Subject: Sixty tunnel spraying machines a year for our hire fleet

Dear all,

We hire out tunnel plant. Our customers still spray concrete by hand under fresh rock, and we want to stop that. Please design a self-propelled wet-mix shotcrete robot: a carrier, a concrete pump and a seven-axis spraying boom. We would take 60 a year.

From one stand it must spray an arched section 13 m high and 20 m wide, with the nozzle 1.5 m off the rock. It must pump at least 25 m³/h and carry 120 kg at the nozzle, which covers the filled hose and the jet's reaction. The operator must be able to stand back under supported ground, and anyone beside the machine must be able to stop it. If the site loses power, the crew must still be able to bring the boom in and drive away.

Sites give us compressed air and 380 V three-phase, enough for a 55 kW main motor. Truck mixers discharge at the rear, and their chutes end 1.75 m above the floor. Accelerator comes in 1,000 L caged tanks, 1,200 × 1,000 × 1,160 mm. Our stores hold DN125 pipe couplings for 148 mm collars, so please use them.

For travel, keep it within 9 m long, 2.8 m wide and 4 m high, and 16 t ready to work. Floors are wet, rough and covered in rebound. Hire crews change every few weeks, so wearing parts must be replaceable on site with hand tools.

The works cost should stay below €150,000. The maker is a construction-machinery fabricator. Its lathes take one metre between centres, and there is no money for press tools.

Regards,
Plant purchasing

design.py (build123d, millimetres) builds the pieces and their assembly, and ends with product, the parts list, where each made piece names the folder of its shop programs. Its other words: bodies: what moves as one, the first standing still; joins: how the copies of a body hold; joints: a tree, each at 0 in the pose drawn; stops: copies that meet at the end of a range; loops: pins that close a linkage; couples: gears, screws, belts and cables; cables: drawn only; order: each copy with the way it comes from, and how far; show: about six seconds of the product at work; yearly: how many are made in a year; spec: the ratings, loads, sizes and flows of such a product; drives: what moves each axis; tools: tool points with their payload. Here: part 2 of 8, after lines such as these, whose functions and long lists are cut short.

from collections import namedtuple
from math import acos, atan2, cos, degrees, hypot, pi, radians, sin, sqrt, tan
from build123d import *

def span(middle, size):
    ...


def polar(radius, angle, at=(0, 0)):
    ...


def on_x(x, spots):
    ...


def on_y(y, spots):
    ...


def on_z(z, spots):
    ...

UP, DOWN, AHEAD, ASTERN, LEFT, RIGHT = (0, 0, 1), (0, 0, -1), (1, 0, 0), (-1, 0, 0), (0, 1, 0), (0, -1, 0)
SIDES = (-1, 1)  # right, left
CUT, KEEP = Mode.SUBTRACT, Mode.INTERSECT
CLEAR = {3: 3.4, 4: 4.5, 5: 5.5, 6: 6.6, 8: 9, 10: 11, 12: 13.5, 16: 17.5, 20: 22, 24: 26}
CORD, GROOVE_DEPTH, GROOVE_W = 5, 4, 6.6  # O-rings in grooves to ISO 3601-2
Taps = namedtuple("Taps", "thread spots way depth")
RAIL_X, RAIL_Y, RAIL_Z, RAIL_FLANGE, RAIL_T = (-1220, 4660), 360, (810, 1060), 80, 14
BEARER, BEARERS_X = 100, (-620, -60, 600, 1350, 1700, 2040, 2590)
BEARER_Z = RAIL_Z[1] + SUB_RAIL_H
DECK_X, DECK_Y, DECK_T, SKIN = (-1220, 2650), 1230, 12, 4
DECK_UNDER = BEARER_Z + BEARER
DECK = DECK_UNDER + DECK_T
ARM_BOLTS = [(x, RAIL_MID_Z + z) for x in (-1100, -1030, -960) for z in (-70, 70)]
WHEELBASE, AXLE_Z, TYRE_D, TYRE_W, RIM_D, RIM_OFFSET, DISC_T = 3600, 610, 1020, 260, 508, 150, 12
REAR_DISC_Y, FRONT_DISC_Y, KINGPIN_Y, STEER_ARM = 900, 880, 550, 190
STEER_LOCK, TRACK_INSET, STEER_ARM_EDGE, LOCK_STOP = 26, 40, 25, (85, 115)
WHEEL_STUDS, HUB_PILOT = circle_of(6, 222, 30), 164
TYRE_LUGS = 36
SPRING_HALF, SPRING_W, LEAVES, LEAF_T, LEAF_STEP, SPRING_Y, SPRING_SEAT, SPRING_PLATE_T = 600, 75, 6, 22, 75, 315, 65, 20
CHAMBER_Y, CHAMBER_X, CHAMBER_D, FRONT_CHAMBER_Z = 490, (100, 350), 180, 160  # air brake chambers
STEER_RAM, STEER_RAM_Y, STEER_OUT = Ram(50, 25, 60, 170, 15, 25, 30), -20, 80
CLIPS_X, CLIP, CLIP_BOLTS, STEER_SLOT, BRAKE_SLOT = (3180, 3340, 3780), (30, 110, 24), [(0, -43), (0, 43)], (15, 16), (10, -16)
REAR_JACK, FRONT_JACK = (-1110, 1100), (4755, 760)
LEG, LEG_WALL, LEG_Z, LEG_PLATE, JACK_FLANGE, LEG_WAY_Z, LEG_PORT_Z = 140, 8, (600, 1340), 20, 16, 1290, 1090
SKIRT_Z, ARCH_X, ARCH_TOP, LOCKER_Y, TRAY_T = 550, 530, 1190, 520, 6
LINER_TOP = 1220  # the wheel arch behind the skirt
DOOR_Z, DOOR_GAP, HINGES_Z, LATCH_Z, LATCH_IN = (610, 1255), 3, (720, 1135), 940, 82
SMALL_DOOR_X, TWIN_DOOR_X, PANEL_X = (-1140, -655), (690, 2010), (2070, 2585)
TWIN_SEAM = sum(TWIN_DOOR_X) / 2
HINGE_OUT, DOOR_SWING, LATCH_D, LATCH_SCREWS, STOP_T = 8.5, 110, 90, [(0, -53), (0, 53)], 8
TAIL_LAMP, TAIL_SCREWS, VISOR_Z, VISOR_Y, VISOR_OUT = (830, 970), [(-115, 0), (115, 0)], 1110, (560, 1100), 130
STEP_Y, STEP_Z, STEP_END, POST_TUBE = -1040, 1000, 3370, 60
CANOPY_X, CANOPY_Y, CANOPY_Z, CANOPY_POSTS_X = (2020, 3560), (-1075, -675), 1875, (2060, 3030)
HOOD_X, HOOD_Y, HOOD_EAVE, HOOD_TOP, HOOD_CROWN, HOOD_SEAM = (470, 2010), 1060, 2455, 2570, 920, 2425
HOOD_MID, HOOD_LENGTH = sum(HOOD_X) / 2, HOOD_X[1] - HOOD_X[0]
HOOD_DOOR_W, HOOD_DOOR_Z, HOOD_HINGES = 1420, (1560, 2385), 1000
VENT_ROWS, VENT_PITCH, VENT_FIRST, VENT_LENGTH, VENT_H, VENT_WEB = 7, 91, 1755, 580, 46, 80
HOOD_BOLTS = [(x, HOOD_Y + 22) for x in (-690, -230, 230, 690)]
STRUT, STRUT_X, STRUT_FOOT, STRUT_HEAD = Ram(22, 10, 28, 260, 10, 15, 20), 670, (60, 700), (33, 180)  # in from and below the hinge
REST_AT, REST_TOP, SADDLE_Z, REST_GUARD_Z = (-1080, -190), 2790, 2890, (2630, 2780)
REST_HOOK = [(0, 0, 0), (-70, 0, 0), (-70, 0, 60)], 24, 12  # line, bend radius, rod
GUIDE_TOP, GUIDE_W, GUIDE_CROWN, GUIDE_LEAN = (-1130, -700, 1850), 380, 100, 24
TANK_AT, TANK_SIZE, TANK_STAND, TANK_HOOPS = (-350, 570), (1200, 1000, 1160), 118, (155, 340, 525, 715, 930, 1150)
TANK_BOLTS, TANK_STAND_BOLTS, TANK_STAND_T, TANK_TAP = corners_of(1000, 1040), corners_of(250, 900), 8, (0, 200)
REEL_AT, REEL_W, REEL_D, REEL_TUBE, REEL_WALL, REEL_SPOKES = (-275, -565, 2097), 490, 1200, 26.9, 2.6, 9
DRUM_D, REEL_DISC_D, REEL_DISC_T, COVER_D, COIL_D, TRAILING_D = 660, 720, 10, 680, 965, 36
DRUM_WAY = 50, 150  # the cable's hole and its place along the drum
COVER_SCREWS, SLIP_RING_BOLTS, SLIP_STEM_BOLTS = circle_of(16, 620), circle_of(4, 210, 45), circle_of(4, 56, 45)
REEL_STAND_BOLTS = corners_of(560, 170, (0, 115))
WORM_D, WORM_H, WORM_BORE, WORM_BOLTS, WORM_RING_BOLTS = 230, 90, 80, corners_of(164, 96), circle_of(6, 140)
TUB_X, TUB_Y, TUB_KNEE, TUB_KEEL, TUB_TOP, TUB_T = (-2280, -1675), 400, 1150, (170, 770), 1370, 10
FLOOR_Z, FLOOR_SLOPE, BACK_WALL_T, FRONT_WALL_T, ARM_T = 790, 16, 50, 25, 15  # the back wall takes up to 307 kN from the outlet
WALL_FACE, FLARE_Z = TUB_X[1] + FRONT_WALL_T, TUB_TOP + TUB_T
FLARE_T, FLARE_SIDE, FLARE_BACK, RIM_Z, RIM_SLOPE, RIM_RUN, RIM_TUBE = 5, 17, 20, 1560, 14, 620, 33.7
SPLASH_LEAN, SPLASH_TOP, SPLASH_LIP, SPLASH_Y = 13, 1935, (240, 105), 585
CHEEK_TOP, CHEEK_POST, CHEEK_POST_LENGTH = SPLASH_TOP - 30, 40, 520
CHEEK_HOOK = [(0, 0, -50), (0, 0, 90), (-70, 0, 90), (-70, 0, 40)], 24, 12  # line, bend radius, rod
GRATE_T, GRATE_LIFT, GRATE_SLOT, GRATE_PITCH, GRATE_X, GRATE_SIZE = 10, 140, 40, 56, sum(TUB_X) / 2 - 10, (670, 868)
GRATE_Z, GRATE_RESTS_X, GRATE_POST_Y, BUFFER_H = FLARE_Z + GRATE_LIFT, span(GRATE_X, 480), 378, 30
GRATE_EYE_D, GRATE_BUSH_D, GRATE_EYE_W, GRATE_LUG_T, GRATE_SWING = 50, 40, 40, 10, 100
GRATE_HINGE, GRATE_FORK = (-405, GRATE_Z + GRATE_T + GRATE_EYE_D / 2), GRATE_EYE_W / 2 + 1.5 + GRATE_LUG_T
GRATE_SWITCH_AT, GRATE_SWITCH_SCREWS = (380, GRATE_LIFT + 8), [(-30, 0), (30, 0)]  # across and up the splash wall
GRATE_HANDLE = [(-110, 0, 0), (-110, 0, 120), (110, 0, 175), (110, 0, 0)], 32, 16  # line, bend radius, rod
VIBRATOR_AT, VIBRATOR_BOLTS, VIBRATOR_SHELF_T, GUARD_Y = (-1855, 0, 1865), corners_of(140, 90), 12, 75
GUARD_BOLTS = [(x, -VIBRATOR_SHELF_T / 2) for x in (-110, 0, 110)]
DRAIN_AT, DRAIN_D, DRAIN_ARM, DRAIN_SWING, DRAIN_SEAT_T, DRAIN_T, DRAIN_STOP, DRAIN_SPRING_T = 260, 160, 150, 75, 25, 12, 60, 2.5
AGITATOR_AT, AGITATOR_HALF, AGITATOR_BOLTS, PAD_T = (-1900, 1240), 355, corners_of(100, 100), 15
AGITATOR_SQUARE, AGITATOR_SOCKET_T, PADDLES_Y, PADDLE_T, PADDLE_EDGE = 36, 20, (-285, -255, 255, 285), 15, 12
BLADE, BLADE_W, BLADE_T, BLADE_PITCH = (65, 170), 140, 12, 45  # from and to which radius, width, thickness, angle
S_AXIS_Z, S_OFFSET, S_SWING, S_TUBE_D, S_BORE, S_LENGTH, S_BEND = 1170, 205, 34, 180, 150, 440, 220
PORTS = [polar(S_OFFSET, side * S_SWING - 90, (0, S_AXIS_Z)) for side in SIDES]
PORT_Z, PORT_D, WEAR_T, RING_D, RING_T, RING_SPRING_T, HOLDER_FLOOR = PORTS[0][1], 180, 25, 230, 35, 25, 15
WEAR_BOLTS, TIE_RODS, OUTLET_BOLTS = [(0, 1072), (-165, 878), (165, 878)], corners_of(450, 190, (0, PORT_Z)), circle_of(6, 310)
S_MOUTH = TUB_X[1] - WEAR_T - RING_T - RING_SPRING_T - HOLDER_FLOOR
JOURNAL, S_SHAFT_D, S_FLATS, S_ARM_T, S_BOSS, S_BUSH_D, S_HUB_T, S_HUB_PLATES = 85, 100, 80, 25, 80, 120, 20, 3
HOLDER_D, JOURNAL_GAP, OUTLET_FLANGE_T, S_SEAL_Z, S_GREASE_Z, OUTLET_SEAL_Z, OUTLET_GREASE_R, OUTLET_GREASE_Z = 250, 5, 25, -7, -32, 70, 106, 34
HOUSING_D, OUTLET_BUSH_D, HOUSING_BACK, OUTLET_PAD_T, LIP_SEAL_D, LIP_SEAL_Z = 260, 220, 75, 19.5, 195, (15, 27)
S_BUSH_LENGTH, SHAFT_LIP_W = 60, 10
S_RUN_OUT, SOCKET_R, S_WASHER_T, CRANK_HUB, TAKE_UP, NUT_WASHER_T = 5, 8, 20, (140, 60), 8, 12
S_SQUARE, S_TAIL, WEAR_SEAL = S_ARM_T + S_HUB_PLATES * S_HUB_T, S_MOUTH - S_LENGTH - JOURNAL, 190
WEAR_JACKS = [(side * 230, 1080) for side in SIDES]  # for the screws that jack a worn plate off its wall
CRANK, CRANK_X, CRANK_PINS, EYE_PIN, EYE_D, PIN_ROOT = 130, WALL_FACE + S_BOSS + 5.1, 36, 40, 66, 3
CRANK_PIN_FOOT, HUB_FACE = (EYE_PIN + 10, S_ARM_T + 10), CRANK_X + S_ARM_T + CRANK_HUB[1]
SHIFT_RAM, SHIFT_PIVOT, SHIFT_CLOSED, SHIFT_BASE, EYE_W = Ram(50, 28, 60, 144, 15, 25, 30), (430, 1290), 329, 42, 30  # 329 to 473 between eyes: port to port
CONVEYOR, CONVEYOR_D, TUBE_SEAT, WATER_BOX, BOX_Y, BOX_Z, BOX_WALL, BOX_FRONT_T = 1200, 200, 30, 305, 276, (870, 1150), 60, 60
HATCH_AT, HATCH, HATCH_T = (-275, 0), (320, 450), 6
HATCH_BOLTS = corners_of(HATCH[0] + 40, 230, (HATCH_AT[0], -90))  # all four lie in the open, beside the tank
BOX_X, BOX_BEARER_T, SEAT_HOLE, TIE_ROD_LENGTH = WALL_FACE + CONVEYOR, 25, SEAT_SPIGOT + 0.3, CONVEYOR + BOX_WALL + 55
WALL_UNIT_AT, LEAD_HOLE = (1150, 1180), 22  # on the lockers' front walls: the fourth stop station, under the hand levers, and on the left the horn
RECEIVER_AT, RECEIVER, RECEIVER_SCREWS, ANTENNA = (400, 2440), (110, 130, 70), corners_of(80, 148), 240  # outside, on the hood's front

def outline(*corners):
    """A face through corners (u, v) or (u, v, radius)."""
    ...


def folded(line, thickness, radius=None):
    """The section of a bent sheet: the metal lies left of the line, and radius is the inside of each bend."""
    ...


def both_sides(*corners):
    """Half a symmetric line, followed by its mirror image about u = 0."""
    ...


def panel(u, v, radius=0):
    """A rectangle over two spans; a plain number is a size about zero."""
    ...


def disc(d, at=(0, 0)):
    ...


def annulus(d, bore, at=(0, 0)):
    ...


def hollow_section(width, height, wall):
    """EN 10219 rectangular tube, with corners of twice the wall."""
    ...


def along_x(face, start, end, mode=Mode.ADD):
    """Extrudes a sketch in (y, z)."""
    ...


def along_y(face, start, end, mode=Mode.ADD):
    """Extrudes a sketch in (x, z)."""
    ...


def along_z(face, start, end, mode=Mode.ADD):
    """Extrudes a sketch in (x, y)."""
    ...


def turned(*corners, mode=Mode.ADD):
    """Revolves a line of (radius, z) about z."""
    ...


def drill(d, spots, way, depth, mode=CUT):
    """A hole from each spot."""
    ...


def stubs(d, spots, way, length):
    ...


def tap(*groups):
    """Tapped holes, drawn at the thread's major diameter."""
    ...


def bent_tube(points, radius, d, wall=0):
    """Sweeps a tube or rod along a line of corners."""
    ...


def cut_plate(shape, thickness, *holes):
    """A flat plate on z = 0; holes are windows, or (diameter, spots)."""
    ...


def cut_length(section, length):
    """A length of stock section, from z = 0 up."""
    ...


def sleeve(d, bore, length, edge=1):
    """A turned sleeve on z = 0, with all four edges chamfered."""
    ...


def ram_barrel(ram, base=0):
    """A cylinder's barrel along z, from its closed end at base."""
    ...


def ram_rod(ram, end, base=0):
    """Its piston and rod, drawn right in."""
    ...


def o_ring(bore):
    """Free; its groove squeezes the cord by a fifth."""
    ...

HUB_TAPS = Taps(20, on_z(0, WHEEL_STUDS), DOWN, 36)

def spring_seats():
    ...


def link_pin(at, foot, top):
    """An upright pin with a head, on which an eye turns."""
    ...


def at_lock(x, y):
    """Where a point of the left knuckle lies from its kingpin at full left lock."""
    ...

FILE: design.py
def make_front_axle():
    """At full lock the inner wheel's track arm meets a lug behind the beam."""
    near, far = (at_lock(-x, -STEER_ARM_EDGE) for x in LOCK_STOP)
    lug = [near, far, (far[0], far[1] - 25), (-30, far[1] - 70), (-30, near[1] - 15)]
    with BuildPart() as axle:
        along_y(panel(80, (-SPRING_SEAT + 10, 45), 12), -KINGPIN_Y + 20, KINGPIN_Y - 20)
        along_z(panel(80, 160), -SPRING_SEAT + 10, 0)
        for side in SIDES:
            along_z(disc(84, (0, side * KINGPIN_Y)), -SPRING_SEAT + 10, 45)
            along_z(panel(200, span(side * KINGPIN_Y, 110)), -100, -SPRING_SEAT + 10, CUT)
            along_z(outline(*((x, side * (KINGPIN_Y + y)) for x, y in lug)), -12, 12)
        spring_seats()
        along_z(panel((0, STEER_ARM + 30), span(STEER_RAM_Y, 60), 10), -20, 12)
        link_pin((STEER_ARM, STEER_RAM_Y), 12, 44)
        drill(50.1, [(0, side * KINGPIN_Y, -100) for side in SIDES], UP, 200)
    return axle.part


def knuckle(side):
    """A steering knuckle about its kingpin, with the track arm behind and the cylinder's arm ahead."""
    under, tip = -SPRING_SEAT + 9.9, STEER_ARM + 25
    arms = [(tip, -STEER_ARM_EDGE, 20), (tip, 30, 20), (60, 80, 0), (-60, 80, 0), (-tip, 30 - TRACK_INSET, 20), (-tip, -TRACK_INSET - 25, 20),
            (25 - STEER_ARM, -TRACK_INSET - 25, 15), (-LOCK_STOP[1] - 10, -STEER_ARM_EDGE, 0)]
    with BuildPart() as piece:
        along_x(outline(*((side * y, z) for y, z in ((-40, 45.1), (55, 45.1), (55, under), (-40, under), (-40, under - 25), (80, under - 25), (80, 70), (-40, 70)))), -40, 40)
        along_z(disc(50), under, 45.1)
        turned((0, 70), (30, 70), (30, 85), (65, 85), (65, FRONT_CHAMBER_Z, 20), (0, FRONT_CHAMBER_Z))
        along_z(outline(*((x, side * y, r) for x, y, r in arms)) - panel(150, (-55, 55), 20), -12, 12)
        for at in ((-STEER_ARM, -side * TRACK_INSET), (STEER_ARM, 0)):
            link_pin(at, 12, 44)
        stubs(70, [(0, side * 80, 0)], (0, side, 0), 200)
        stubs(100, [(0, side * 280, 0)], (0, side, 0), 20)
    return piece.part


def make_left_knuckle():
    return knuckle(1)


def make_right_knuckle():
    return knuckle(-1)


def make_front_hub():
    """Hub and brake drum; the wheel's disc lies on z = 0."""
    inner = KINGPIN_Y + 80.1 - (FRONT_DISC_Y - DISC_T)
    with BuildPart() as hub:
        turned((35.05, inner), (200, inner), (200, inner + 130), (140, inner + 160), (140, 0), (HUB_PILOT / 2 - 0.15, 0), (HUB_PILOT / 2 - 0.15, 40), (50, 70), (0, 70),
               (0, inner + 220), (50.1, inner + 220), (50.1, inner + 199.8), (35.05, inner + 199.8))
        tap(HUB_TAPS)
    return hub.part


def make_track_rod():
    eyes = [(0, 0), (0, 2 * (KINGPIN_Y - TRACK_INSET))]
    with BuildPart() as rod:
        along_y(disc(30, (0, 16)), 0, eyes[1][1])
        stubs(50, on_z(0.1, eyes), UP, 31.9)
        drill(25, on_z(0, eyes), UP, 32)
    return rod.part


def make_steering_barrel():
    with BuildPart() as barrel:
        ram_barrel(STEER_RAM, 45)
        along_y(panel(50, (-25, 45), 20), -15.9, 15.9)
        along_y(disc(25), -20, 20, CUT)
    return barrel.part


def make_steering_rod():
    eye = KINGPIN_Y - STEER_RAM_Y - STEER_OUT
    with BuildPart() as rod:
        ram_rod(STEER_RAM, eye, 45)
        along_y(disc(50, (0, eye)), -15.9, 15.9)
        along_y(disc(25, (0, eye)), -20, 20, CUT)
    return rod.part


def make_hose_clip():
    length, width, height = CLIP
    with BuildPart() as clip:
        along_z(panel(length, width, 4), 0, height)
        for d, y in (STEER_SLOT, BRAKE_SLOT):
            along_x(panel(span(y, 2 * d + 1), span(height / 2, d), d / 2 - 1), -length, length, CUT)
        drill(CLEAR[8], on_z(0, CLIP_BOLTS), UP, height)
    return clip.part


def make_wheel():
    """Disc wheel 7.0-20: the disc lies on z = 0 and its rim stands toward -z."""
    bead, (inner, outer) = RIM_D / 2, span(-RIM_OFFSET, 200)
    with BuildPart() as wheel:
        turned((HUB_PILOT / 2, 0), (150, 0, 30), (bead - 20, -75, 30), (bead - 8, -110), (bead - 8, outer + 10), (bead + 35, outer + 10), (bead + 35, outer), (bead, outer),
               (bead, inner), (bead + 35, inner), (bead + 35, inner - 10), (bead - 8, inner - 10), (bead - 8, -135), (bead - 30, -82, 20), (146, -DISC_T, 18), (HUB_PILOT / 2, -DISC_T))
        drill(CLEAR[20], on_z(0, WHEEL_STUDS), DOWN, DISC_T)
        with BuildSketch(Plane.XY.offset(5)) as hand_holes:
            with PolarLocations(195, 6):
                Ellipse(22, 48)
        extrude(hand_holes.sketch, -105, mode=CUT)
    return wheel.part


def make_tyre():
    crown, bead, half = TYRE_D / 2, RIM_D / 2, TYRE_W / 2
    tread = [corner for z in (62, 22) for corner in ((crown, z + 5), (crown - 12, z + 4), (crown - 12, z - 4), (crown, z - 5))]
    wall = [(bead, 100), (bead + 36, 100), (bead + 110, half + 8, 160), (crown, half - 18, 35), *tread]
    with BuildPart() as tyre:
        turned(*((c[0], c[1] - RIM_OFFSET, *c[2:]) for c in wall), *((c[0], -c[1] - RIM_OFFSET, *c[2:]) for c in wall[::-1]))
        for side in SIDES:
            with BuildSketch(Plane.XY.offset(side * (half - 45) - RIM_OFFSET)) as notches:
                with PolarLocations(crown, TYRE_LUGS):
                    Rectangle(50, 18)
            extrude(notches.sketch, side * 50, mode=CUT)
    return tyre.part


# ---------------------------------------------------------------- deck, lockers and doors


def deck_plate(third, *windows):
    """One of three plates, tapped for what stands on it."""
    length = (DECK_X[1] - DECK_X[0]) / 3
    start = DECK_X[0] + third * length
    holes = [(d, [(x, y)]) for d, spots in DECK_HOLES for x, y in spots if start < x < start + length]
    return cut_plate(panel((start, start + length), 2 * DECK_Y), DECK_T, *holes, *windows)


def make_rear_deck():
    return deck_plate(0, panel(*map(span, HATCH_AT, HATCH), 20))


def make_hatch_cover():
    """Over the water box's whole length and both cylinders: it is filled here, and switch bar, spacers and pistons come out."""
    return cut_plate(panel(span(HATCH_AT[0], HATCH[0] + 70), span(HATCH_AT[1], HATCH[1] + 30), 15), HATCH_T, (CLEAR[8], HATCH_BOLTS))


def make_middle_deck():
    return deck_plate(1)


def make_front_deck():
    return deck_plate(2)


def make_skirt():
    arch = outline((-ARCH_X, 0), (ARCH_X, 0), (ARCH_X, ARCH_TOP, ARCH_X - 5), (-ARCH_X, ARCH_TOP, ARCH_X - 5))
    return cut_plate(panel(DECK_X, (SKIRT_Z, DECK_UNDER)), SKIN, arch, *(panel(x, DOOR_Z, 5) for x in (SMALL_DOOR_X, TWIN_DOOR_X, PANEL_X)))


def make_wheel_arch():
    line = both_sides((ARCH_X, SKIRT_Z), (ARCH_X, LINER_TOP, ARCH_X - 25))
    return cut_length(folded(line[::-1], TRAY_T), DECK_Y - SKIN - LOCKER_Y)


def locker_tray(length):
    """Floor and inner wall, centred on x = 0; the wall's back is on y = 0."""
    along_x(folded([(0, BEARER_Z - BEARER), (0, SKIRT_Z), (DECK_Y - SKIN - LOCKER_Y, SKIRT_Z)], TRAY_T), *span(0, length))


REAR_TRAY_X, FRONT_TRAY_X = (DECK_X[0] + SKIN, -ARCH_X - TRAY_T), (ARCH_X + TRAY_T, DECK_X[1] - SKIN)


def make_rear_tray():
    """Pierced near both outer corners, so that it suits either side's jack."""
    length = REAR_TRAY_X[1] - REAR_TRAY_X[0]
    with BuildPart() as tray:
        locker_tray(length)
        for side in SIDES:
            along_z(panel(span(side * (sum(REAR_TRAY_X) / 2 - REAR_JACK[0]), LEG + 10), span(REAR_JACK[1] - LOCKER_Y, LEG + 10), 15), SKIRT_Z, SKIRT_Z + TRAY_T, CUT)
    return tray.part


def make_front_tray():
    with BuildPart() as tray:
        locker_tray(FRONT_TRAY_X[1] - FRONT_TRAY_X[0])
    return tray.part


def locker_end(*holes):
    return cut_plate(panel((LOCKER_Y, DECK_Y - SKIN), (SKIRT_Z, DECK_UNDER)), SKIN, *holes)


def make_rear_wall():
    return locker_end((4, [(TAIL_LAMP[0] + y, TAIL_LAMP[1] + z) for y, z in TAIL_SCREWS]), (LEAD_HOLE, [TAIL_LAMP]))


def make_front_wall():
    return locker_end((CLEAR[8], [(WALL_UNIT_AT[0] + y, WALL_UNIT_AT[1] + z) for y, z in unit_bolts("Stop station")]), (LEAD_HOLE, [WALL_UNIT_AT]))


def make_rear_bar():
    return cut_length(hollow_section(POST_TUBE, POST_TUBE, 4), 2 * LOCKER_Y)


def make_visor():
    return cut_plate(panel((0, VISOR_OUT), VISOR_Y[1] - VISOR_Y[0]), 4)


def make_visor_cheek():
    return cut_plate(outline((0, 0), (0, -180), (-VISOR_OUT, -180, VISOR_OUT - 5), (-VISOR_OUT, 0)), 4)


def make_tail_lamp():
    with BuildPart() as lamp:
        along_z(panel(260, 130, 20), 0, 8)
        along_z(panel(205, 130, 20), 8, 55)
        fillet(lamp.edges().group_by(Axis.Z)[-1], 10)
        drill(CLEAR[4], on_z(0, TAIL_SCREWS), UP, 8)
    return lamp.part


def latch_holes(x, y, turn=0):
    return (LATCH_D, [(x, y)]), (CLEAR[5], [polar(v, 90 + turn, (x, y)) for _, v in LATCH_SCREWS])


def locker_door(width, latch):
    """Drawn from its hinge line, x = 0, at the latch's height."""
    heights = (DOOR_Z[0] + DOOR_GAP - LATCH_Z, DOOR_Z[1] - DOOR_GAP - LATCH_Z)
    return cut_plate(panel((DOOR_GAP, width - DOOR_GAP / 2), heights, 3), SKIN, *(latch_holes(width - LATCH_IN, 0) if latch else ()))


def make_small_door():
    return locker_door(SMALL_DOOR_X[1] - SMALL_DOOR_X[0], True)


def make_first_leaf():
    return locker_door(TWIN_SEAM - TWIN_DOOR_X[0], True)


def make_second_leaf():
    return locker_door(TWIN_SEAM - TWIN_DOOR_X[0], False)


def make_side_panel():
    return cut_plate(panel((PANEL_X[0] + DOOR_GAP, PANEL_X[1] - DOOR_GAP), (DOOR_Z[0] + DOOR_GAP, DOOR_Z[1] - DOOR_GAP), 3), SKIN)


def make_mullion():
    return cut_plate(panel((-60, 30), (DOOR_Z[0] - 40, BEARER_Z)), STOP_T, panel((-40, 18), span(LATCH_Z + 180, 110), 5))


def make_lap_tab():
    """On the second leaf, behind the first, which so holds it shut."""
    return cut_plate(panel((-34, 12), span(LATCH_Z + 180, 100), 3), SKIN)


def make_door_stop():
    return cut_plate(panel((-18, 40), 120, 5), STOP_T)


def make_hinge_frame():
    """About its pin, z; the skin lies at y = -HINGE_OUT, and the wedge is the stop."""
    with BuildPart() as half:
        along_z(panel((-35, 0), (-HINGE_OUT, 2)), -40, 40)
        along_z(outline(polar(2, DOOR_SWING + 90), polar(15, DOOR_SWING, polar(2, DOOR_SWING + 90)), (-22, 2), (-22, -5)), -40, 40)
        along_z(disc(2 * HINGE_OUT - 1), -40, 40)
        along_z(annulus(2 * HINGE_OUT + 0.4, 8), -20, 20, CUT)
    return half.part


def make_hinge_leaf():
    return cut_plate(panel((0, 35), (-HINGE_OUT, 2)) + disc(2 * HINGE_OUT), 39.8, (8.1, [(0, 0)]))


LATCH_TAPS = Taps(5, on_z(-SKIN, LATCH_SCREWS), DOWN, 6)


def make_latch_dish():
    """The door's outer face is z = 0."""
    with BuildPart() as dish:
        turned((6.05, -16), (31, -16), (33, 2), (LATCH_D / 2 - 0.25, 2), (LATCH_D / 2 - 0.25, -8), (36, -8), (36, -22), (6.05, -22))
        along_z(panel(LATCH_D + 2, 124, 30) - disc(70), -SKIN - 6, -SKIN)
        tap(LATCH_TAPS)
    return dish.part


def make_latch_handle():
    grip = -SKIN - STOP_T
    with BuildPart() as handle:
        along_z(panel(12, 56, 5), -15.9, 0)
        along_z(disc(12), -24, -15)
        along_y(outline((-12, -22.1), (56, -22.1), (68, grip), (100, grip), (100, grip - 4), (70, grip - 4), (58, -26), (-12, -26)), -10, 10)
    return handle.part


def make_step_post():
    """Backs the step beam, inside the locker."""
    return cut_length(hollow_section(POST_TUBE, POST_TUBE, 4), BEARER_Z - SKIRT_Z - TRAY_T)


def make_step_beam():
    return cut_length(hollow_section(POST_TUBE, POST_TUBE, 4), STEP_END - DECK_X[1])


def make_long_post():
    return cut_length(hollow_section(POST_TUBE, POST_TUBE, 4), CANOPY_Z - 4 - STEP_Z - POST_TUBE / 2)


def make_short_post():
    return cut_length(hollow_section(POST_TUBE, POST_TUBE, 4), CANOPY_Z - 4 - DECK)


def make_canopy():
    """Keeps rebound off the valve bank."""
    with BuildPart() as canopy:
        along_x(folded([(CANOPY_Y[1], -25), (CANOPY_Y[1], 0), (CANOPY_Y[0], 0), (CANOPY_Y[0], -25)], 4), *CANOPY_X)
    return canopy.part


def make_mudguard():
    return cut_length(folded(both_sides((620, -260), (400, 0)), SKIN, 10), 520)


# ---------------------------------------------------------------- hood

HOOD_LINE = both_sides((HOOD_Y, HOOD_SEAM), (HOOD_Y, HOOD_EAVE), (HOOD_CROWN, HOOD_TOP))


def make_hood_roof():
    with BuildPart() as roof:
        along_x(folded(HOOD_LINE, SKIN, 12), *span(0, HOOD_LENGTH))
    return roof.part


def make_hood_side():
    with BuildPart() as side:
        along_x(folded([(HOOD_Y - SKIN, HOOD_SEAM), (HOOD_Y - SKIN, DECK), (HOOD_Y + 40, DECK)], SKIN), *span(0, HOOD_LENGTH))
        along_y(panel(HOOD_DOOR_W, HOOD_DOOR_Z, 5), HOOD_Y - SKIN, HOOD_Y, CUT)
        drill(CLEAR[8], on_z(DECK, HOOD_BOLTS), UP, SKIN)
    return side.part


def hood_end(*holes):
    """Fits inside the roof and the sides."""
    shift = SKIN * tan(atan2(HOOD_TOP - HOOD_EAVE, HOOD_Y - HOOD_CROWN) / 2), SKIN * tan(atan2(HOOD_Y - HOOD_CROWN, HOOD_TOP - HOOD_EAVE) / 2)
    line = both_sides((HOOD_Y - SKIN, DECK + 3 * SKIN), (HOOD_Y - SKIN, HOOD_EAVE - shift[1], 12), (HOOD_CROWN - shift[0], HOOD_TOP - SKIN, 12))
    return cut_plate(outline(*line), SKIN, *holes)


def make_hood_back():
    return hood_end(*(panel(span(y, 240), span(1580 + 45 * row, 16), 7) for y in (-830, -560) for row in range(14)), panel((-330, 330), (1400, 1520), 30))


def make_hood_front():
    screws = [(RECEIVER_AT[0] + y, RECEIVER_AT[1] + z) for y, z in RECEIVER_SCREWS]
    return hood_end(panel((-760, 330), (1400, 1520), 30), (5, screws), (LEAD_HOLE, [RECEIVER_AT]))  # ways for hoses and cables


def make_hood_door():
    """Drawn from the middle of its hinge line."""
    height = HOOD_DOOR_Z[1] - HOOD_DOOR_Z[0]
    vents = [outline(*((side * (VENT_WEB / 2 + x), VENT_FIRST + row * VENT_PITCH - HOOD_DOOR_Z[1] + z, 6)
                       for x, z in ((0, -VENT_H / 2), (VENT_LENGTH, -VENT_H / 2), (VENT_LENGTH - 35, VENT_H / 2), (12, VENT_H / 2))))
             for side in SIDES for row in range(VENT_ROWS)]
    return cut_plate(panel(HOOD_DOOR_W - 2 * DOOR_GAP, (DOOR_GAP - height, -DOOR_GAP), 3), SKIN, *vents, *latch_holes(0, LATCH_IN - height, 90))


def make_filter_mat():
    top = VENT_FIRST + (VENT_ROWS - 1) * VENT_PITCH - HOOD_DOOR_Z[1]
    return cut_plate(panel(2 * VENT_LENGTH + VENT_WEB + 30, (VENT_FIRST - HOOD_DOOR_Z[1] - 40, top + 40)), 10)


def strut_bracket(inset, foot):
    """A weld-on bracket about its pin, z; the skin lies toward -x."""
    with BuildPart() as bracket:
        along_z(panel((HINGE_OUT + SKIN - inset, 14), 28, 2), *foot)
        along_z(disc(10), -12, 12)
        along_z(disc(18), -12, -7.1)
        along_z(disc(18), 7.1, 12)
    return bracket.part


def make_strut_foot():
    return strut_bracket(STRUT_FOOT[0], (12, 70))


def make_strut_head():
    return strut_bracket(STRUT_HEAD[0], (12, 30))


STRUT_LENGTH = hypot(STRUT_FOOT[0] - STRUT_HEAD[0], STRUT_FOOT[1] - STRUT_HEAD[1])


def make_strut_barrel():
    with BuildPart() as barrel:
        ram_barrel(STRUT, 30)
        along_y(panel(20, (-10, 30), 8), -7, 7)
        along_y(disc(10.1), -7, 7, CUT)
    return barrel.part


def make_strut_rod():
    with BuildPart() as rod:
        ram_rod(STRUT, STRUT_LENGTH - 5, 30)
        along_y(disc(20, (0, STRUT_LENGTH - 5)), -7, 7)
        along_y(disc(10.1, (0, STRUT_LENGTH - 5)), -7, 7, CUT)
    return rod.part


# ---------------------------------------------------------------- boom rest, cable guide, accelerator tank


def make_rest_post():
    return cut_length(hollow_section(LEG, LEG, 6), REST_TOP - DECK)


def make_rest_cap():
    return cut_plate(panel(LEG, LEG, 12), 8)


def make_rest_neck():
    return cut_length(hollow_section(100, 100, 5), SADDLE_Z - REST_TOP - 8)


def make_saddle():
    with BuildPart() as saddle:
        along_x(folded(both_sides((-150, 60), (-95, 0)), 10), -70, 70)
    return saddle.part


def make_rest_guard():
    height = REST_GUARD_Z[1] - REST_GUARD_Z[0]
    return cut_length(folded([(0, height), (-125, height), (-75, 0), (0, 0)], 4), 100)


def make_rest_hook():
    with BuildPart() as hook:
        bent_tube(*REST_HOOK)
    return hook.part


GUIDE_LEG = (GUIDE_TOP[2] - DECK) / cos(radians(GUIDE_LEAN))


def make_cable_guide():
    """The crown of an arch that leans back."""
    with BuildPart() as guide:
        along_x(folded(both_sides((GUIDE_W / 2, -GUIDE_CROWN), (GUIDE_W / 2, 0)), 8, 12), -50, 50)
    return guide.part


def make_guide_leg():
    """Its foot is cut to stand flat on the deck."""
    slope = 50 * tan(radians(GUIDE_LEAN))
    return cut_plate(outline((-50, slope - GUIDE_LEG), (50, -slope - GUIDE_LEG), (50, -GUIDE_CROWN), (-50, -GUIDE_CROWN)), 8)


def make_guide_bar():
    return cut_length(annulus(48.3, 41.9), GUIDE_W - 16)


def make_tank_stand():
    length = TANK_SIZE[1] + 90
    with BuildPart() as stand:
        along_y(folded(both_sides((-145, 0), (-80, 0), (-80, TANK_STAND - TANK_STAND_T)), TANK_STAND_T, 12), *span(0, length))
        drill(CLEAR[8], on_z(0, TANK_STAND_BOLTS), UP, TANK_STAND_T)
        drill(8, [(0, y, TANK_STAND) for _, y in TANK_BOLTS[:2]], DOWN, TANK_STAND_T)
    return stand.part


def make_tank_pallet():
    length, width, _ = TANK_SIZE
    with BuildPart() as pallet:
        along_z(panel(length, width, 70), 0, TANK_HOOPS[0] - 10)
        for side in SIDES:
            along_y(panel(span(side * 270, 380), (20, 110)), -width, width, CUT)
        for x, y in TANK_BOLTS:
            along_z(panel(span(x, 60), span(y, 50), 5), 0, 6)
        drill(CLEAR[8], on_z(0, TANK_BOLTS), UP, 6)
    return pallet.part


def make_tank_cage():
    length, width, height = TANK_SIZE
    with BuildPart() as cage:
        for z in TANK_HOOPS:
            along_z(panel(length, width, 70) - panel(length - 36, width - 36, 52), *span(z, 20))
        uprights = [(x, side * (width / 2 - 9)) for x in range(-500, 501, 200) for side in SIDES]
        uprights += [(side * (length / 2 - 9), y) for y in range(-400, 401, 200) for side in SIDES]
        stubs(16, on_z(TANK_HOOPS[0], uprights), UP, TANK_HOOPS[-1] - TANK_HOOPS[0])
        for side in SIDES:
            along_y(panel(span(side * 200, 20), span(TANK_HOOPS[-1], 16)), *span(0, width - 20))
    return cage.part


def make_tank_bottle():
    length, width, height = TANK_SIZE
    with BuildPart() as bottle:
        along_z(panel(length - 36, width - 36, 60), TANK_HOOPS[0] - 10, height - 25)
        fillet(bottle.edges().group_by(Axis.Z)[-1], 55)
        along_z(panel(length - 44, width - 44, 56), TANK_HOOPS[0] - 6, height - 80, CUT)
        along_z(panel(length - 150, width - 150, 10), height - 80, height - 29, CUT)
        along_z(disc(170), height - 25, height + 5)
        along_z(disc(150), height - 30, height, CUT)  # under the vented cap
        along_y(disc(70, TANK_TAP), -width / 2 - 30, 22 - width / 2)  # outlet valve DN50
        along_y(disc(50, TANK_TAP), -width / 2 - 30, 23 - width / 2, CUT)
    return bottle.part


def make_tank_placard():
    return cut_plate(panel(420, 400, 10), 2)


# ---------------------------------------------------------------- worm drive and cable reel

WORM_CASE_TAPS, WORM_RING_TAPS = Taps(16, on_z(0, WORM_BOLTS), UP, 28), Taps(12, on_z(WORM_H, WORM_RING_BOLTS), DOWN, 26)


def worm_case():
    """Stands on z = 0, with its worm and orbital motor toward -y."""
    bore, rim = WORM_BORE / 2, WORM_D / 2
    with BuildPart() as case:
        turned((bore, 0), (rim, 0), (rim, 70, 8), (85.05, 70), (85.05, 55.1), (100.05, 55.1), (100.05, 34.9), (bore, 34.9))
        along_x(disc(66, (-rim - 22, 38)), -105, 105)
        along_x(panel(span(-rim - 22, 72), span(38, 72), 14), 105, 215)
        tap(WORM_CASE_TAPS)
    return case.part


def worm_ring():
    with BuildPart() as ring:
        turned((WORM_BORE / 2, 35), (100, 35), (100, 55), (85, 55), (85, WORM_H), (WORM_BORE / 2, WORM_H))
        tap(WORM_RING_TAPS)
    return ring.part


def make_reel_drive_case():
    return worm_case()


def make_reel_drive_ring():
    return worm_ring()


REEL_HEIGHT = REEL_AT[2] - DECK - 12


def make_reel_stand():
    shape = outline(*both_sides((290, -REEL_HEIGHT), (130, 130, 60)))
    return cut_plate(shape, 15, (CLEAR[16], WORM_BOLTS), (CLEAR[6], SLIP_STEM_BOLTS), (40, [(0, 0)]), outline(*both_sides((110, 80 - REEL_HEIGHT, 25), (70, -250, 25))))


def make_reel_rib():
    return cut_plate(outline((0, 0), (205, 0), (205, 30), (40, REEL_HEIGHT - 130), (0, REEL_HEIGHT - 130)), 10)


def make_reel_base():
    return cut_plate(panel(620, (-20, 230), 20), 12, (CLEAR[12], REEL_STAND_BOLTS))


def make_reel_hub_disc():
    return cut_plate(disc(REEL_DISC_D), REEL_DISC_T, (WORM_BORE, [(0, 0)]), (CLEAR[12], WORM_RING_BOLTS), (6, SLIP_RING_BOLTS))


def make_reel_rim_disc():
    return cut_plate(annulus(REEL_DISC_D, 580), REEL_DISC_T, (6, COVER_SCREWS))


def rolled_shell(d, wall, length):
    """A plate rolled to a drum about z, its seam on +x."""
    along_z(annulus(d, d - 2 * wall), 0, length)


def make_reel_drum():
    with BuildPart() as drum:
        rolled_shell(DRUM_D, SKIN, REEL_W - 2 * REEL_DISC_T)
        drill(DRUM_WAY[0], [(-DRUM_D / 2, 0, DRUM_WAY[1])], AHEAD, 2 * SKIN)
    return drum.part


def make_reel_hoop():
    with BuildPart() as hoop:
        Torus((REEL_D - REEL_TUBE) / 2, REEL_TUBE / 2)
        Torus((REEL_D - REEL_TUBE) / 2, REEL_TUBE / 2 - REEL_WALL, mode=CUT)
    return hoop.part


def make_reel_spoke():
    return cut_length(annulus(REEL_TUBE, REEL_TUBE - 2 * REEL_WALL), sqrt((REEL_D / 2 - REEL_TUBE) ** 2 - REEL_TUBE**2 / 4) - REEL_DISC_D / 2)


def make_reel_cover():
    return cut_plate(disc(COVER_D), SKIN, (CLEAR[6], COVER_SCREWS))


def make_cable_coil():
    """The turns of the outer layer lie side by side."""
    turns, start = 12, REEL_W / 2 - 6 * TRAILING_D
    crests = [c for k in range(turns) for c in ((COIL_D / 2 + 8, start + (k + 0.5) * TRAILING_D, 16), (COIL_D / 2 - 14, start + (k + 1) * TRAILING_D))]
    with BuildPart() as coil:
        turned((DRUM_D / 2, start), (COIL_D / 2 - 14, start), *crests, (DRUM_D / 2, REEL_W - start))
    return coil.part


SLIP_STEM_TAPS = Taps(6, on_z(-WORM_H, SLIP_STEM_BOLTS), UP, 14)


def make_slip_ring_stem():
    with BuildPart() as stem:
        turned((20, -WORM_H), (35, -WORM_H), (35, 60), (55, 60), (55, 220), (20, 220))
        tap(SLIP_STEM_TAPS)
    return stem.part


def make_slip_ring_case():
    with BuildPart() as case:
        turned((85, REEL_DISC_T), (118, REEL_DISC_T), (118, REEL_DISC_T + 6), (92, REEL_DISC_T + 6), (92, 250, 10), (0, 250), (0, 220.1), (55.1, 220.1), (55.1, 59.9), (35.1, 59.9), (35.1, 40), (85, 40))
        drill(CLEAR[6], on_z(REEL_DISC_T, SLIP_RING_BOLTS), UP, 6)
    return case.part


# ---------------------------------------------------------------- hopper

KEEL_SLOPE = (TUB_Y - TUB_KEEL[0]) / (TUB_KNEE - TUB_KEEL[1])
FLOOR_LENGTH = (TUB_X[1] - TUB_X[0] - TUB_T * sin(radians(FLOOR_SLOPE))) / cos(radians(FLOOR_SLOPE))


def floor_under(run):
    """Height of the floor's underside, so far up its slope."""
    return FLOOR_Z + run * sin(radians(FLOOR_SLOPE)) - TUB_T * cos(radians(FLOOR_SLOPE))


def tub_half_width(z):
    return TUB_KEEL[0] + (z - TUB_KEEL[1]) * KEEL_SLOPE


def make_right_tub_side():
    facet = Plane(origin=(0, -TUB_Y, TUB_KNEE), x_dir=AHEAD, z_dir=(0, -1, -KEEL_SLOPE))
    edge = [(x, (floor_under(run) - 8 - TUB_KNEE) * hypot(1, KEEL_SLOPE)) for x, run in zip(TUB_X, (FLOOR_LENGTH, 0))]
    with BuildPart() as side:
        along_x(folded([(-TUB_KEEL[0], TUB_KEEL[1]), (-TUB_Y, TUB_KNEE), (-TUB_Y, TUB_TOP)], TUB_T), *TUB_X)
        extrude(facet * outline(*edge, (TUB_X[1], -600), (TUB_X[0], -600)), 20, both=True, mode=CUT)
        along_y(disc(64, AGITATOR_AT), -TUB_Y - TUB_T, -TUB_Y, CUT)
    return side.part


def make_left_tub_side():
    return mirror(make_right_tub_side(), Plane.XZ)


def make_tub_floor():
    """Drawn up its slope from the front wall."""
    widths = [(run, tub_half_width(floor_under(run))) for run in (0, FLOOR_LENGTH)]
    return cut_plate(outline(*widths, *((run, -y) for run, y in widths[::-1])), TUB_T, (DRAIN_D, [(DRAIN_AT - DRAIN_ARM, 0)]))


def make_tub_back():
    foot, edge = floor_under(FLOOR_LENGTH) - 8, TUB_T + 6
    shape = outline(*both_sides((tub_half_width(foot) + edge + 6, foot, 10), (TUB_Y + edge, TUB_KNEE, 20), (TUB_Y + edge, TUB_TOP)))
    return cut_plate(shape, BACK_WALL_T, (HOUSING_D + 5, [(0, S_AXIS_Z)]), (16, [(y, S_AXIS_Z + z) for y, z in OUTLET_BOLTS]))


def make_outlet_pad(bore=HOUSING_D):
    """The outlet's seat: bored and faced on the welded tub, in line with the S-boss."""
    return cut_plate(annulus(370, bore), OUTLET_PAD_T, (CLEAR[16], OUTLET_BOLTS))

def make_tub_front():
    shape = outline(*both_sides((220, TUB_KEEL[1] - 5, 20), (RAIL_Y + 50, RAIL_Z[0] - 15, 20), (SHIFT_PIVOT[0] + 55, TUB_KNEE, 40), (SHIFT_PIVOT[0] + 55, TUB_TOP)))
    return cut_plate(shape, FRONT_WALL_T, (SEAT_HOLE, PORTS), (S_SHAFT_D + 2, [(0, S_AXIS_Z)]), (CLEAR[16], WEAR_BOLTS), (24, TIE_RODS))


def make_tub_frame():
    return cut_plate(panel((TUB_X[0] - BACK_WALL_T - 12, WALL_FACE + 10), 2 * TUB_Y + 90, 15), TUB_T, panel(TUB_X, 2 * TUB_Y - 80, 5))


def make_hopper_arm():
    shape = outline((WALL_FACE, RAIL_Z[0]), (ARM_BOLTS[-1][0] + 50, RAIL_Z[0], 15), (ARM_BOLTS[-1][0] + 50, RAIL_Z[1], 15), (-1300, RAIL_Z[1], 100), (WALL_FACE, RAIL_Z[1] - 60))
    return cut_plate(shape, ARM_T, (CLEAR[16], ARM_BOLTS))


# The flared plates stand on their outer lower edges, so their inner faces begin a little above the frame
SIDE_LIFT, BACK_LIFT = (FLARE_T * sin(radians(lean)) for lean in (FLARE_SIDE, FLARE_BACK))
RIM_X = TUB_X[0] - (RIM_Z - FLARE_Z - BACK_LIFT) * tan(radians(FLARE_BACK))


def up_the_side(x, z):
    return x, (z - FLARE_Z - SIDE_LIFT) / cos(radians(FLARE_SIDE))


def make_flare_side():
    low, cheek = FLARE_Z + SIDE_LIFT, CHEEK_TOP
    back = [(TUB_X[0] - (z - low - BACK_LIFT) * tan(radians(FLARE_BACK)), z) for z in (low, RIM_Z)]
    front = [(TUB_X[1] + (z - low - 1) * tan(radians(SPLASH_LEAN)), z) for z in (cheek, low)]
    rim_end = polar(RIM_RUN, RIM_SLOPE, back[1])
    return cut_plate(outline(*(up_the_side(*p) for p in (*back, rim_end, (front[0][0] - 30, cheek), *front))), FLARE_T)


def make_flare_back():
    rise = RIM_Z - FLARE_Z - BACK_LIFT
    return cut_plate(outline(*both_sides((TUB_Y + 8, 0), (TUB_Y + 8 + rise * tan(radians(FLARE_SIDE)), rise / cos(radians(FLARE_BACK))))), FLARE_T)


def make_splash_wall():
    """Drawn upright from its foot, with the lip folded forward."""
    height = (SPLASH_TOP - FLARE_Z) / cos(radians(SPLASH_LEAN))
    lip = polar(hypot(*SPLASH_LIP), degrees(atan2(*SPLASH_LIP[::-1])) + SPLASH_LEAN, (0, height))
    with BuildPart() as wall:
        along_y(folded([lip, (0, height), (0, 0)], FLARE_T), -SPLASH_Y, SPLASH_Y)
        for side in SIDES:
            along_x(outline((side * (TUB_Y + 35), 0), (side * SPLASH_Y, 0), (side * SPLASH_Y, height - 50)), 0, FLARE_T, CUT)
        drill(30.5, on_x(0, [GRATE_SWITCH_AT]), AHEAD, FLARE_T)
        drill(5, [(0, GRATE_SWITCH_AT[0] + y, GRATE_SWITCH_AT[1]) for y, _ in GRATE_SWITCH_SCREWS], AHEAD, FLARE_T)
    return wall.part


def make_cheek_post():
    return cut_length(hollow_section(CHEEK_POST, CHEEK_POST, 3), CHEEK_POST_LENGTH)


def make_cheek_hook():
    with BuildPart() as hook:
        bent_tube(*CHEEK_HOOK)
    return hook.part


def make_side_rim():
    return cut_length(annulus(RIM_TUBE, RIM_TUBE - 6.4), RIM_RUN)


def make_back_rim():
    return cut_length(annulus(RIM_TUBE, RIM_TUBE - 6.4), 2 * (TUB_Y + 85))


POST_TAPS = Taps(10, [(0, 0, GRATE_LIFT - BUFFER_H)], DOWN, 24)


def make_grate_post():
    with BuildPart() as post:
        along_z(disc(30), 0, GRATE_LIFT - BUFFER_H)
        chamfer(post.edges().filter_by(GeomType.CIRCLE), 1)
        tap(POST_TAPS)
    return post.part


def make_grate_buffer():
    with BuildPart() as buffer:
        turned((0, -18), (5, -18), (5, 0), (20, 0), (20, BUFFER_H, 3), (0, BUFFER_H))
    return buffer.part


def make_grate_lug():
    y, z = GRATE_HINGE
    return cut_plate(outline((2 - TUB_Y, FLARE_Z), (38 - TUB_Y, FLARE_Z), (y + 21, z + 22, 20), (y - 25, z + 22, 20)), GRATE_LUG_T, (16.2, [GRATE_HINGE]))


def make_grate_eye():
    return sleeve(GRATE_EYE_D, GRATE_BUSH_D - 0.06, GRATE_EYE_W)


def make_grate_bush():
    return sleeve(GRATE_BUSH_D, 16.3, GRATE_EYE_W + 2)


def make_grate_stop():
    """The open grate leans on it, 30 degrees past its balance."""
    face = [polar(reach, GRATE_SWING, polar(GRATE_EYE_D / 2, GRATE_SWING - 90, GRATE_HINGE)) for reach in (95, 130)]
    wall = [(-TUB_Y - (z - FLARE_Z - SIDE_LIFT) * tan(radians(FLARE_SIDE)), z) for z in (face[1][1], face[1][1] - 80)]
    return cut_plate(outline(*face, *wall), GRATE_LUG_T)


def make_grate_switch():
    """Its nose looks through the splash wall at the shut grate's edge."""
    with BuildPart() as switch:
        along_z(panel(76, 40, 8), 0, 5)
        along_z(disc(30), -FLARE_T - 2, 55)
        drill(CLEAR[5], on_z(0, GRATE_SWITCH_SCREWS), UP, 5)
    return switch.part


def make_grate():
    """Guards the blades, which turn 110 below its top. It shakes on two rubber bushes, which are its hinges, and two buffers."""
    slots = [panel(span(GRATE_X + GRATE_PITCH * k, GRATE_SLOT), span(y, 270), 8) for k in range(-5, 6) for y in (-200, 200)]
    notches = [panel(span(x + side * (GRATE_EYE_W / 2 + 7), 18), (-GRATE_SIZE[1], GRATE_HINGE[0] + 45), 4) for x in GRATE_RESTS_X for side in SIDES]
    return cut_plate(panel(span(GRATE_X, GRATE_SIZE[0]), GRATE_SIZE[1], 10), GRATE_T, *slots, *notches)


def make_grate_handle():
    with BuildPart() as handle:
        bent_tube(*GRATE_HANDLE)
    return handle.part


def make_vibrator_leg():
    """Drawn in the vibrator's own axes, which lean with the rim."""
    drop, slope = (VIBRATOR_AT[2] - GRATE_Z - GRATE_T) / cos(radians(RIM_SLOPE)), 55 * tan(radians(RIM_SLOPE))
    return cut_plate(outline((-55, -VIBRATOR_SHELF_T), (55, -VIBRATOR_SHELF_T), (55, -drop - slope), (-55, slope - drop)), 12)


def make_vibrator_shelf():
    with BuildPart() as shelf:
        add(cut_plate(panel(340, 2 * GUARD_Y), VIBRATOR_SHELF_T, (CLEAR[8], VIBRATOR_BOLTS)))
        for side in SIDES:
            drill(6, [(x, side * GUARD_Y, -z) for x, z in GUARD_BOLTS], (0, -side, 0), 14)
    return shelf.part


def make_vibrator_guard():
    """One of two halves, which are welded together along the top."""
    with BuildPart() as guard:
        along_x(folded([(-GUARD_Y, -18), (-GUARD_Y, 210), (0, 210)], SKIN), -170, 170)
        drill(CLEAR[6], on_y(-GUARD_Y, GUARD_BOLTS), RIGHT, SKIN)
    return guard.part


VIBRATOR_TAPS = Taps(8, on_z(0, VIBRATOR_BOLTS), UP, 16)


def make_vibrator():
    with BuildPart() as vibrator:
        along_x(disc(110, (0, 70)), -110, 110)
        fillet(vibrator.edges().filter_by(GeomType.CIRCLE), 20)
        along_z(panel(165, 115, 10), 0, 30)
        tap(VIBRATOR_TAPS)
    return vibrator.part


def make_drain_spring():
    """Keeps the door pressed on its seat, and its bolt from working loose."""
    return cut_length(annulus(40, 20.4), DRAIN_SPRING_T)


def make_drain_seat():
    return cut_plate(outline((-DRAIN_ARM - 100, -100, 95), (-DRAIN_ARM + 60, -100, 95), (DRAIN_STOP + 25, -30, 20), (DRAIN_STOP + 25, 30, 20), (-DRAIN_ARM + 60, 100, 95), (-DRAIN_ARM - 100, 100, 95)),
                     DRAIN_SEAT_T, (DRAIN_D, [(-DRAIN_ARM, 0)]), (20, [(0, 0)]), (12, [(DRAIN_STOP, 0)]))


def make_drain_door():
    """Swings about the origin; the curved slot's ends are its stops, and the bolt in it clamps it shut."""
    shape = outline((-DRAIN_ARM - 95, -95, 90), (DRAIN_STOP + 30, -95, 60), (DRAIN_STOP + 60, -22, 30), (700, -22), (700, 22), (60, 22, 60), (-DRAIN_ARM + 40, 95, 90), (-DRAIN_ARM - 95, 95, 90))
    with BuildPart() as door:
        along_y(folded([(-300, 0), (170, 0), polar(400, -FLOOR_SLOPE, (170, 0))], DRAIN_T, 25), -100, 100)
        along_z(shape, -200, DRAIN_T, KEEP)
        drill(20.5, [(0, 0, 0)], UP, DRAIN_T)
        with BuildSketch() as slot:
            SlotArc(Edge.make_circle(DRAIN_STOP, start_angle=0.25 - DRAIN_SWING, end_angle=-0.25), 12.5)
        extrude(slot.sketch, DRAIN_T, dir=UP, mode=CUT)
    return door.part


def make_agitator_tube():
    return cut_length(hollow_section(50, 50, 5), 2 * (AGITATOR_HALF - AGITATOR_SOCKET_T))


def make_agitator_socket():
    """Closes the tube's end and fits the stub's square, which the tube's raw bore clears."""
    return cut_plate(disc(84), AGITATOR_SOCKET_T, panel(AGITATOR_SQUARE + 0.3, AGITATOR_SQUARE + 0.3, 4))


def make_paddle():
    """The arm that carries a blade on its leading edge."""
    shape = outline((-44, -44, 18), (50, -44, 18), (BLADE[1] - 10, -25, 8), (BLADE[1] - 10, PADDLE_EDGE), (BLADE[0] - 8, PADDLE_EDGE), (40, 44, 10), (-44, 44, 18))
    return cut_plate(shape, PADDLE_T, panel((-25, 26), (-25, 26), 8))  # it lies against two faces of the tube, and clears the others by 1


def make_paddle_blade():
    return cut_plate(outline((BLADE[0], -BLADE_W / 2, 10), (BLADE[1], -BLADE_W / 2, 45), (BLADE[1], BLADE_W / 2, 45), (BLADE[0], BLADE_W / 2, 10)), BLADE_T)


def make_agitator_pad():
    return cut_plate(panel(140, 140, 15), PAD_T, (64, [(0, 0)]), (12, AGITATOR_BOLTS))


def agitator_housing(body):
    """A flanged housing behind z = 0, with a sealed spigot through the tub's side."""
    with BuildPart() as housing:
        along_z(panel(130, 130, 15), -16, 0)
        turned((0, -body), (50, -body, 8), (50, 0), (31.9, 0), (31.9, PAD_T + TUB_T), (0, PAD_T + TUB_T))
        turned((0, -45), (35.05, -45), (35.05, -20), (25.05, -20), (25.05, PAD_T + TUB_T), (0, PAD_T + TUB_T), mode=CUT)
        drill(CLEAR[12], on_z(0, AGITATOR_BOLTS), DOWN, 16)
    return housing.part


def agitator_stub():
    shoulder = PAD_T + TUB_T + TUB_Y - AGITATOR_HALF
    with BuildPart() as stub:
        turned((0, -44.9), (35, -44.9), (35, -20.1), (25, -20.1), (25, shoulder), (0, shoulder))
        along_z(panel(AGITATOR_SQUARE, AGITATOR_SQUARE, 4), shoulder, shoulder + 30)
    return stub.part


def make_agitator_motor():
    return agitator_housing(200)


def make_agitator_shaft():
    return agitator_stub()


def make_agitator_bearing():
    return agitator_housing(60)


def make_agitator_journal():
    return agitator_stub()


# ---------------------------------------------------------------- S-valve and conveying cylinders


def make_wear_plate():
    shape = outline(*both_sides((195, 850, 25), (262, 965, 60), (262, 1112, 50)))
    with BuildPart() as plate:
        add(cut_plate(shape, WEAR_T, (PORT_D, PORTS), (16, WEAR_BOLTS), (8, WEAR_JACKS)))
        for port in PORTS:
            along_z(annulus(WEAR_SEAL + 2 * GROOVE_W, WEAR_SEAL, port), WEAR_T - GROOVE_DEPTH, WEAR_T, CUT)
    return plate.part


def make_wear_seal():
    return o_ring(WEAR_SEAL)


def make_shaft_seal():
    return o_ring(S_SHAFT_D)


def make_shaft_lip_seal():
    """Drawn as fitted; its lip points toward the concrete, at z = 0."""
    lip, rim = S_SHAFT_D / 2 - 0.03, S_BUSH_D / 2
    with BuildPart() as seal:
        turned((lip, 1), (lip + 2, 1), (lip + 4.5, 6), (rim - 3, 0), (rim, 0), (rim, SHAFT_LIP_W), (lip + 0.5, SHAFT_LIP_W), (lip, 4))
    return seal.part


def make_journal_seal():
    return o_ring(S_TUBE_D)


def make_lip_seal():
    """A U-cup drawn as fitted, open toward the line's pressure at z = 0."""
    bore, rim, width = S_TUBE_D / 2 - 0.05, LIP_SEAL_D / 2, LIP_SEAL_Z[1] - LIP_SEAL_Z[0]
    with BuildPart() as seal:
        turned((bore, 0), (bore + 2, 0), ((bore + rim) / 2, width / 2), (rim - 2, 0), (rim, 0), (rim, width), (bore, width))
    return seal.part


def make_tube_seal():
    return o_ring(CONVEYOR_D)


def make_cutting_ring():
    return sleeve(RING_D, PORT_D, RING_T)


def make_ring_spring():
    """Drawn as fitted; free, it is 3 thicker."""
    return cut_length(annulus(RING_D, PORT_D + 10), RING_SPRING_T)


def make_ring_holder():
    top = HOLDER_FLOOR + RING_SPRING_T + 20
    with BuildPart() as holder:
        turned((S_BORE / 2, 0), (HOLDER_D / 2 - 2, 0), (HOLDER_D / 2, 2), (HOLDER_D / 2, top - 2), (HOLDER_D / 2 - 2, top), (RING_D / 2 + 1, top), (RING_D / 2 + 0.1, top - 2), (RING_D / 2 + 0.1, HOLDER_FLOOR), (PORT_D / 2, HOLDER_FLOOR))
    return holder.part


S_LINE = [(0, -S_OFFSET, 0), (-130, -S_OFFSET, 0), (130 - S_LENGTH, 0, 0), (-S_LENGTH, 0, 0)]


def s_tube(wall):
    """Parted at z = 0; both ends have their draft, which the welds fill."""
    with BuildPart() as tube:
        bent_tube(S_LINE, S_BEND, S_TUBE_D, wall)
        for x, way in ((0, 1), (-S_LENGTH, -1)):
            along_y(outline((x, 0), (x - way * 2.2, 100), (x + way * 5, 100), (x + way * 5, -100), (x - way * 2.2, -100)), -400, 200, CUT)
    return tube.part


def make_s_tube():
    return s_tube((S_TUBE_D - S_BORE) / 2)


def make_s_journal():
    """Welded on in a jig, then ground true on a mandrel in the arm's socket."""
    return sleeve(S_TUBE_D - 0.1, S_BORE, JOURNAL, 1.5)


def square_socket():
    """Broached with 0.05 of play on the shaft's flats; a square mandrel keeps the sockets in line while they are welded."""
    return panel(S_FLATS + 0.05, S_FLATS + 0.05, SOCKET_R)


def make_s_hub_plate():
    """Three of them, welded up on the shaft's square, tie it to the ring holder: 75 bar puts 100 kN on each bearing."""
    return cut_plate(outline(*both_sides((70, -110), (70, 70, 55))) - disc(HOLDER_D + 0.3, (0, -S_OFFSET)), S_HUB_T, square_socket())


def make_s_arm():
    shape = outline((-110, -S_OFFSET - 110, 105), (110, -S_OFFSET - 110, 105), (110, -S_OFFSET + 30, 100), (72, 74, 55), (-72, 74, 55), (-110, -S_OFFSET + 30, 100))
    return cut_plate(shape, S_ARM_T, (S_TUBE_D + 0.3, [(0, -S_OFFSET)]), square_socket())


S_BACK = S_MOUTH - S_ARM_T
S_SQUARES = (-2 * S_RUN_OUT, S_SQUARE + S_RUN_OUT + 1), (CRANK_X + 5 - S_BACK, HUB_FACE + 2 * S_RUN_OUT - S_BACK)
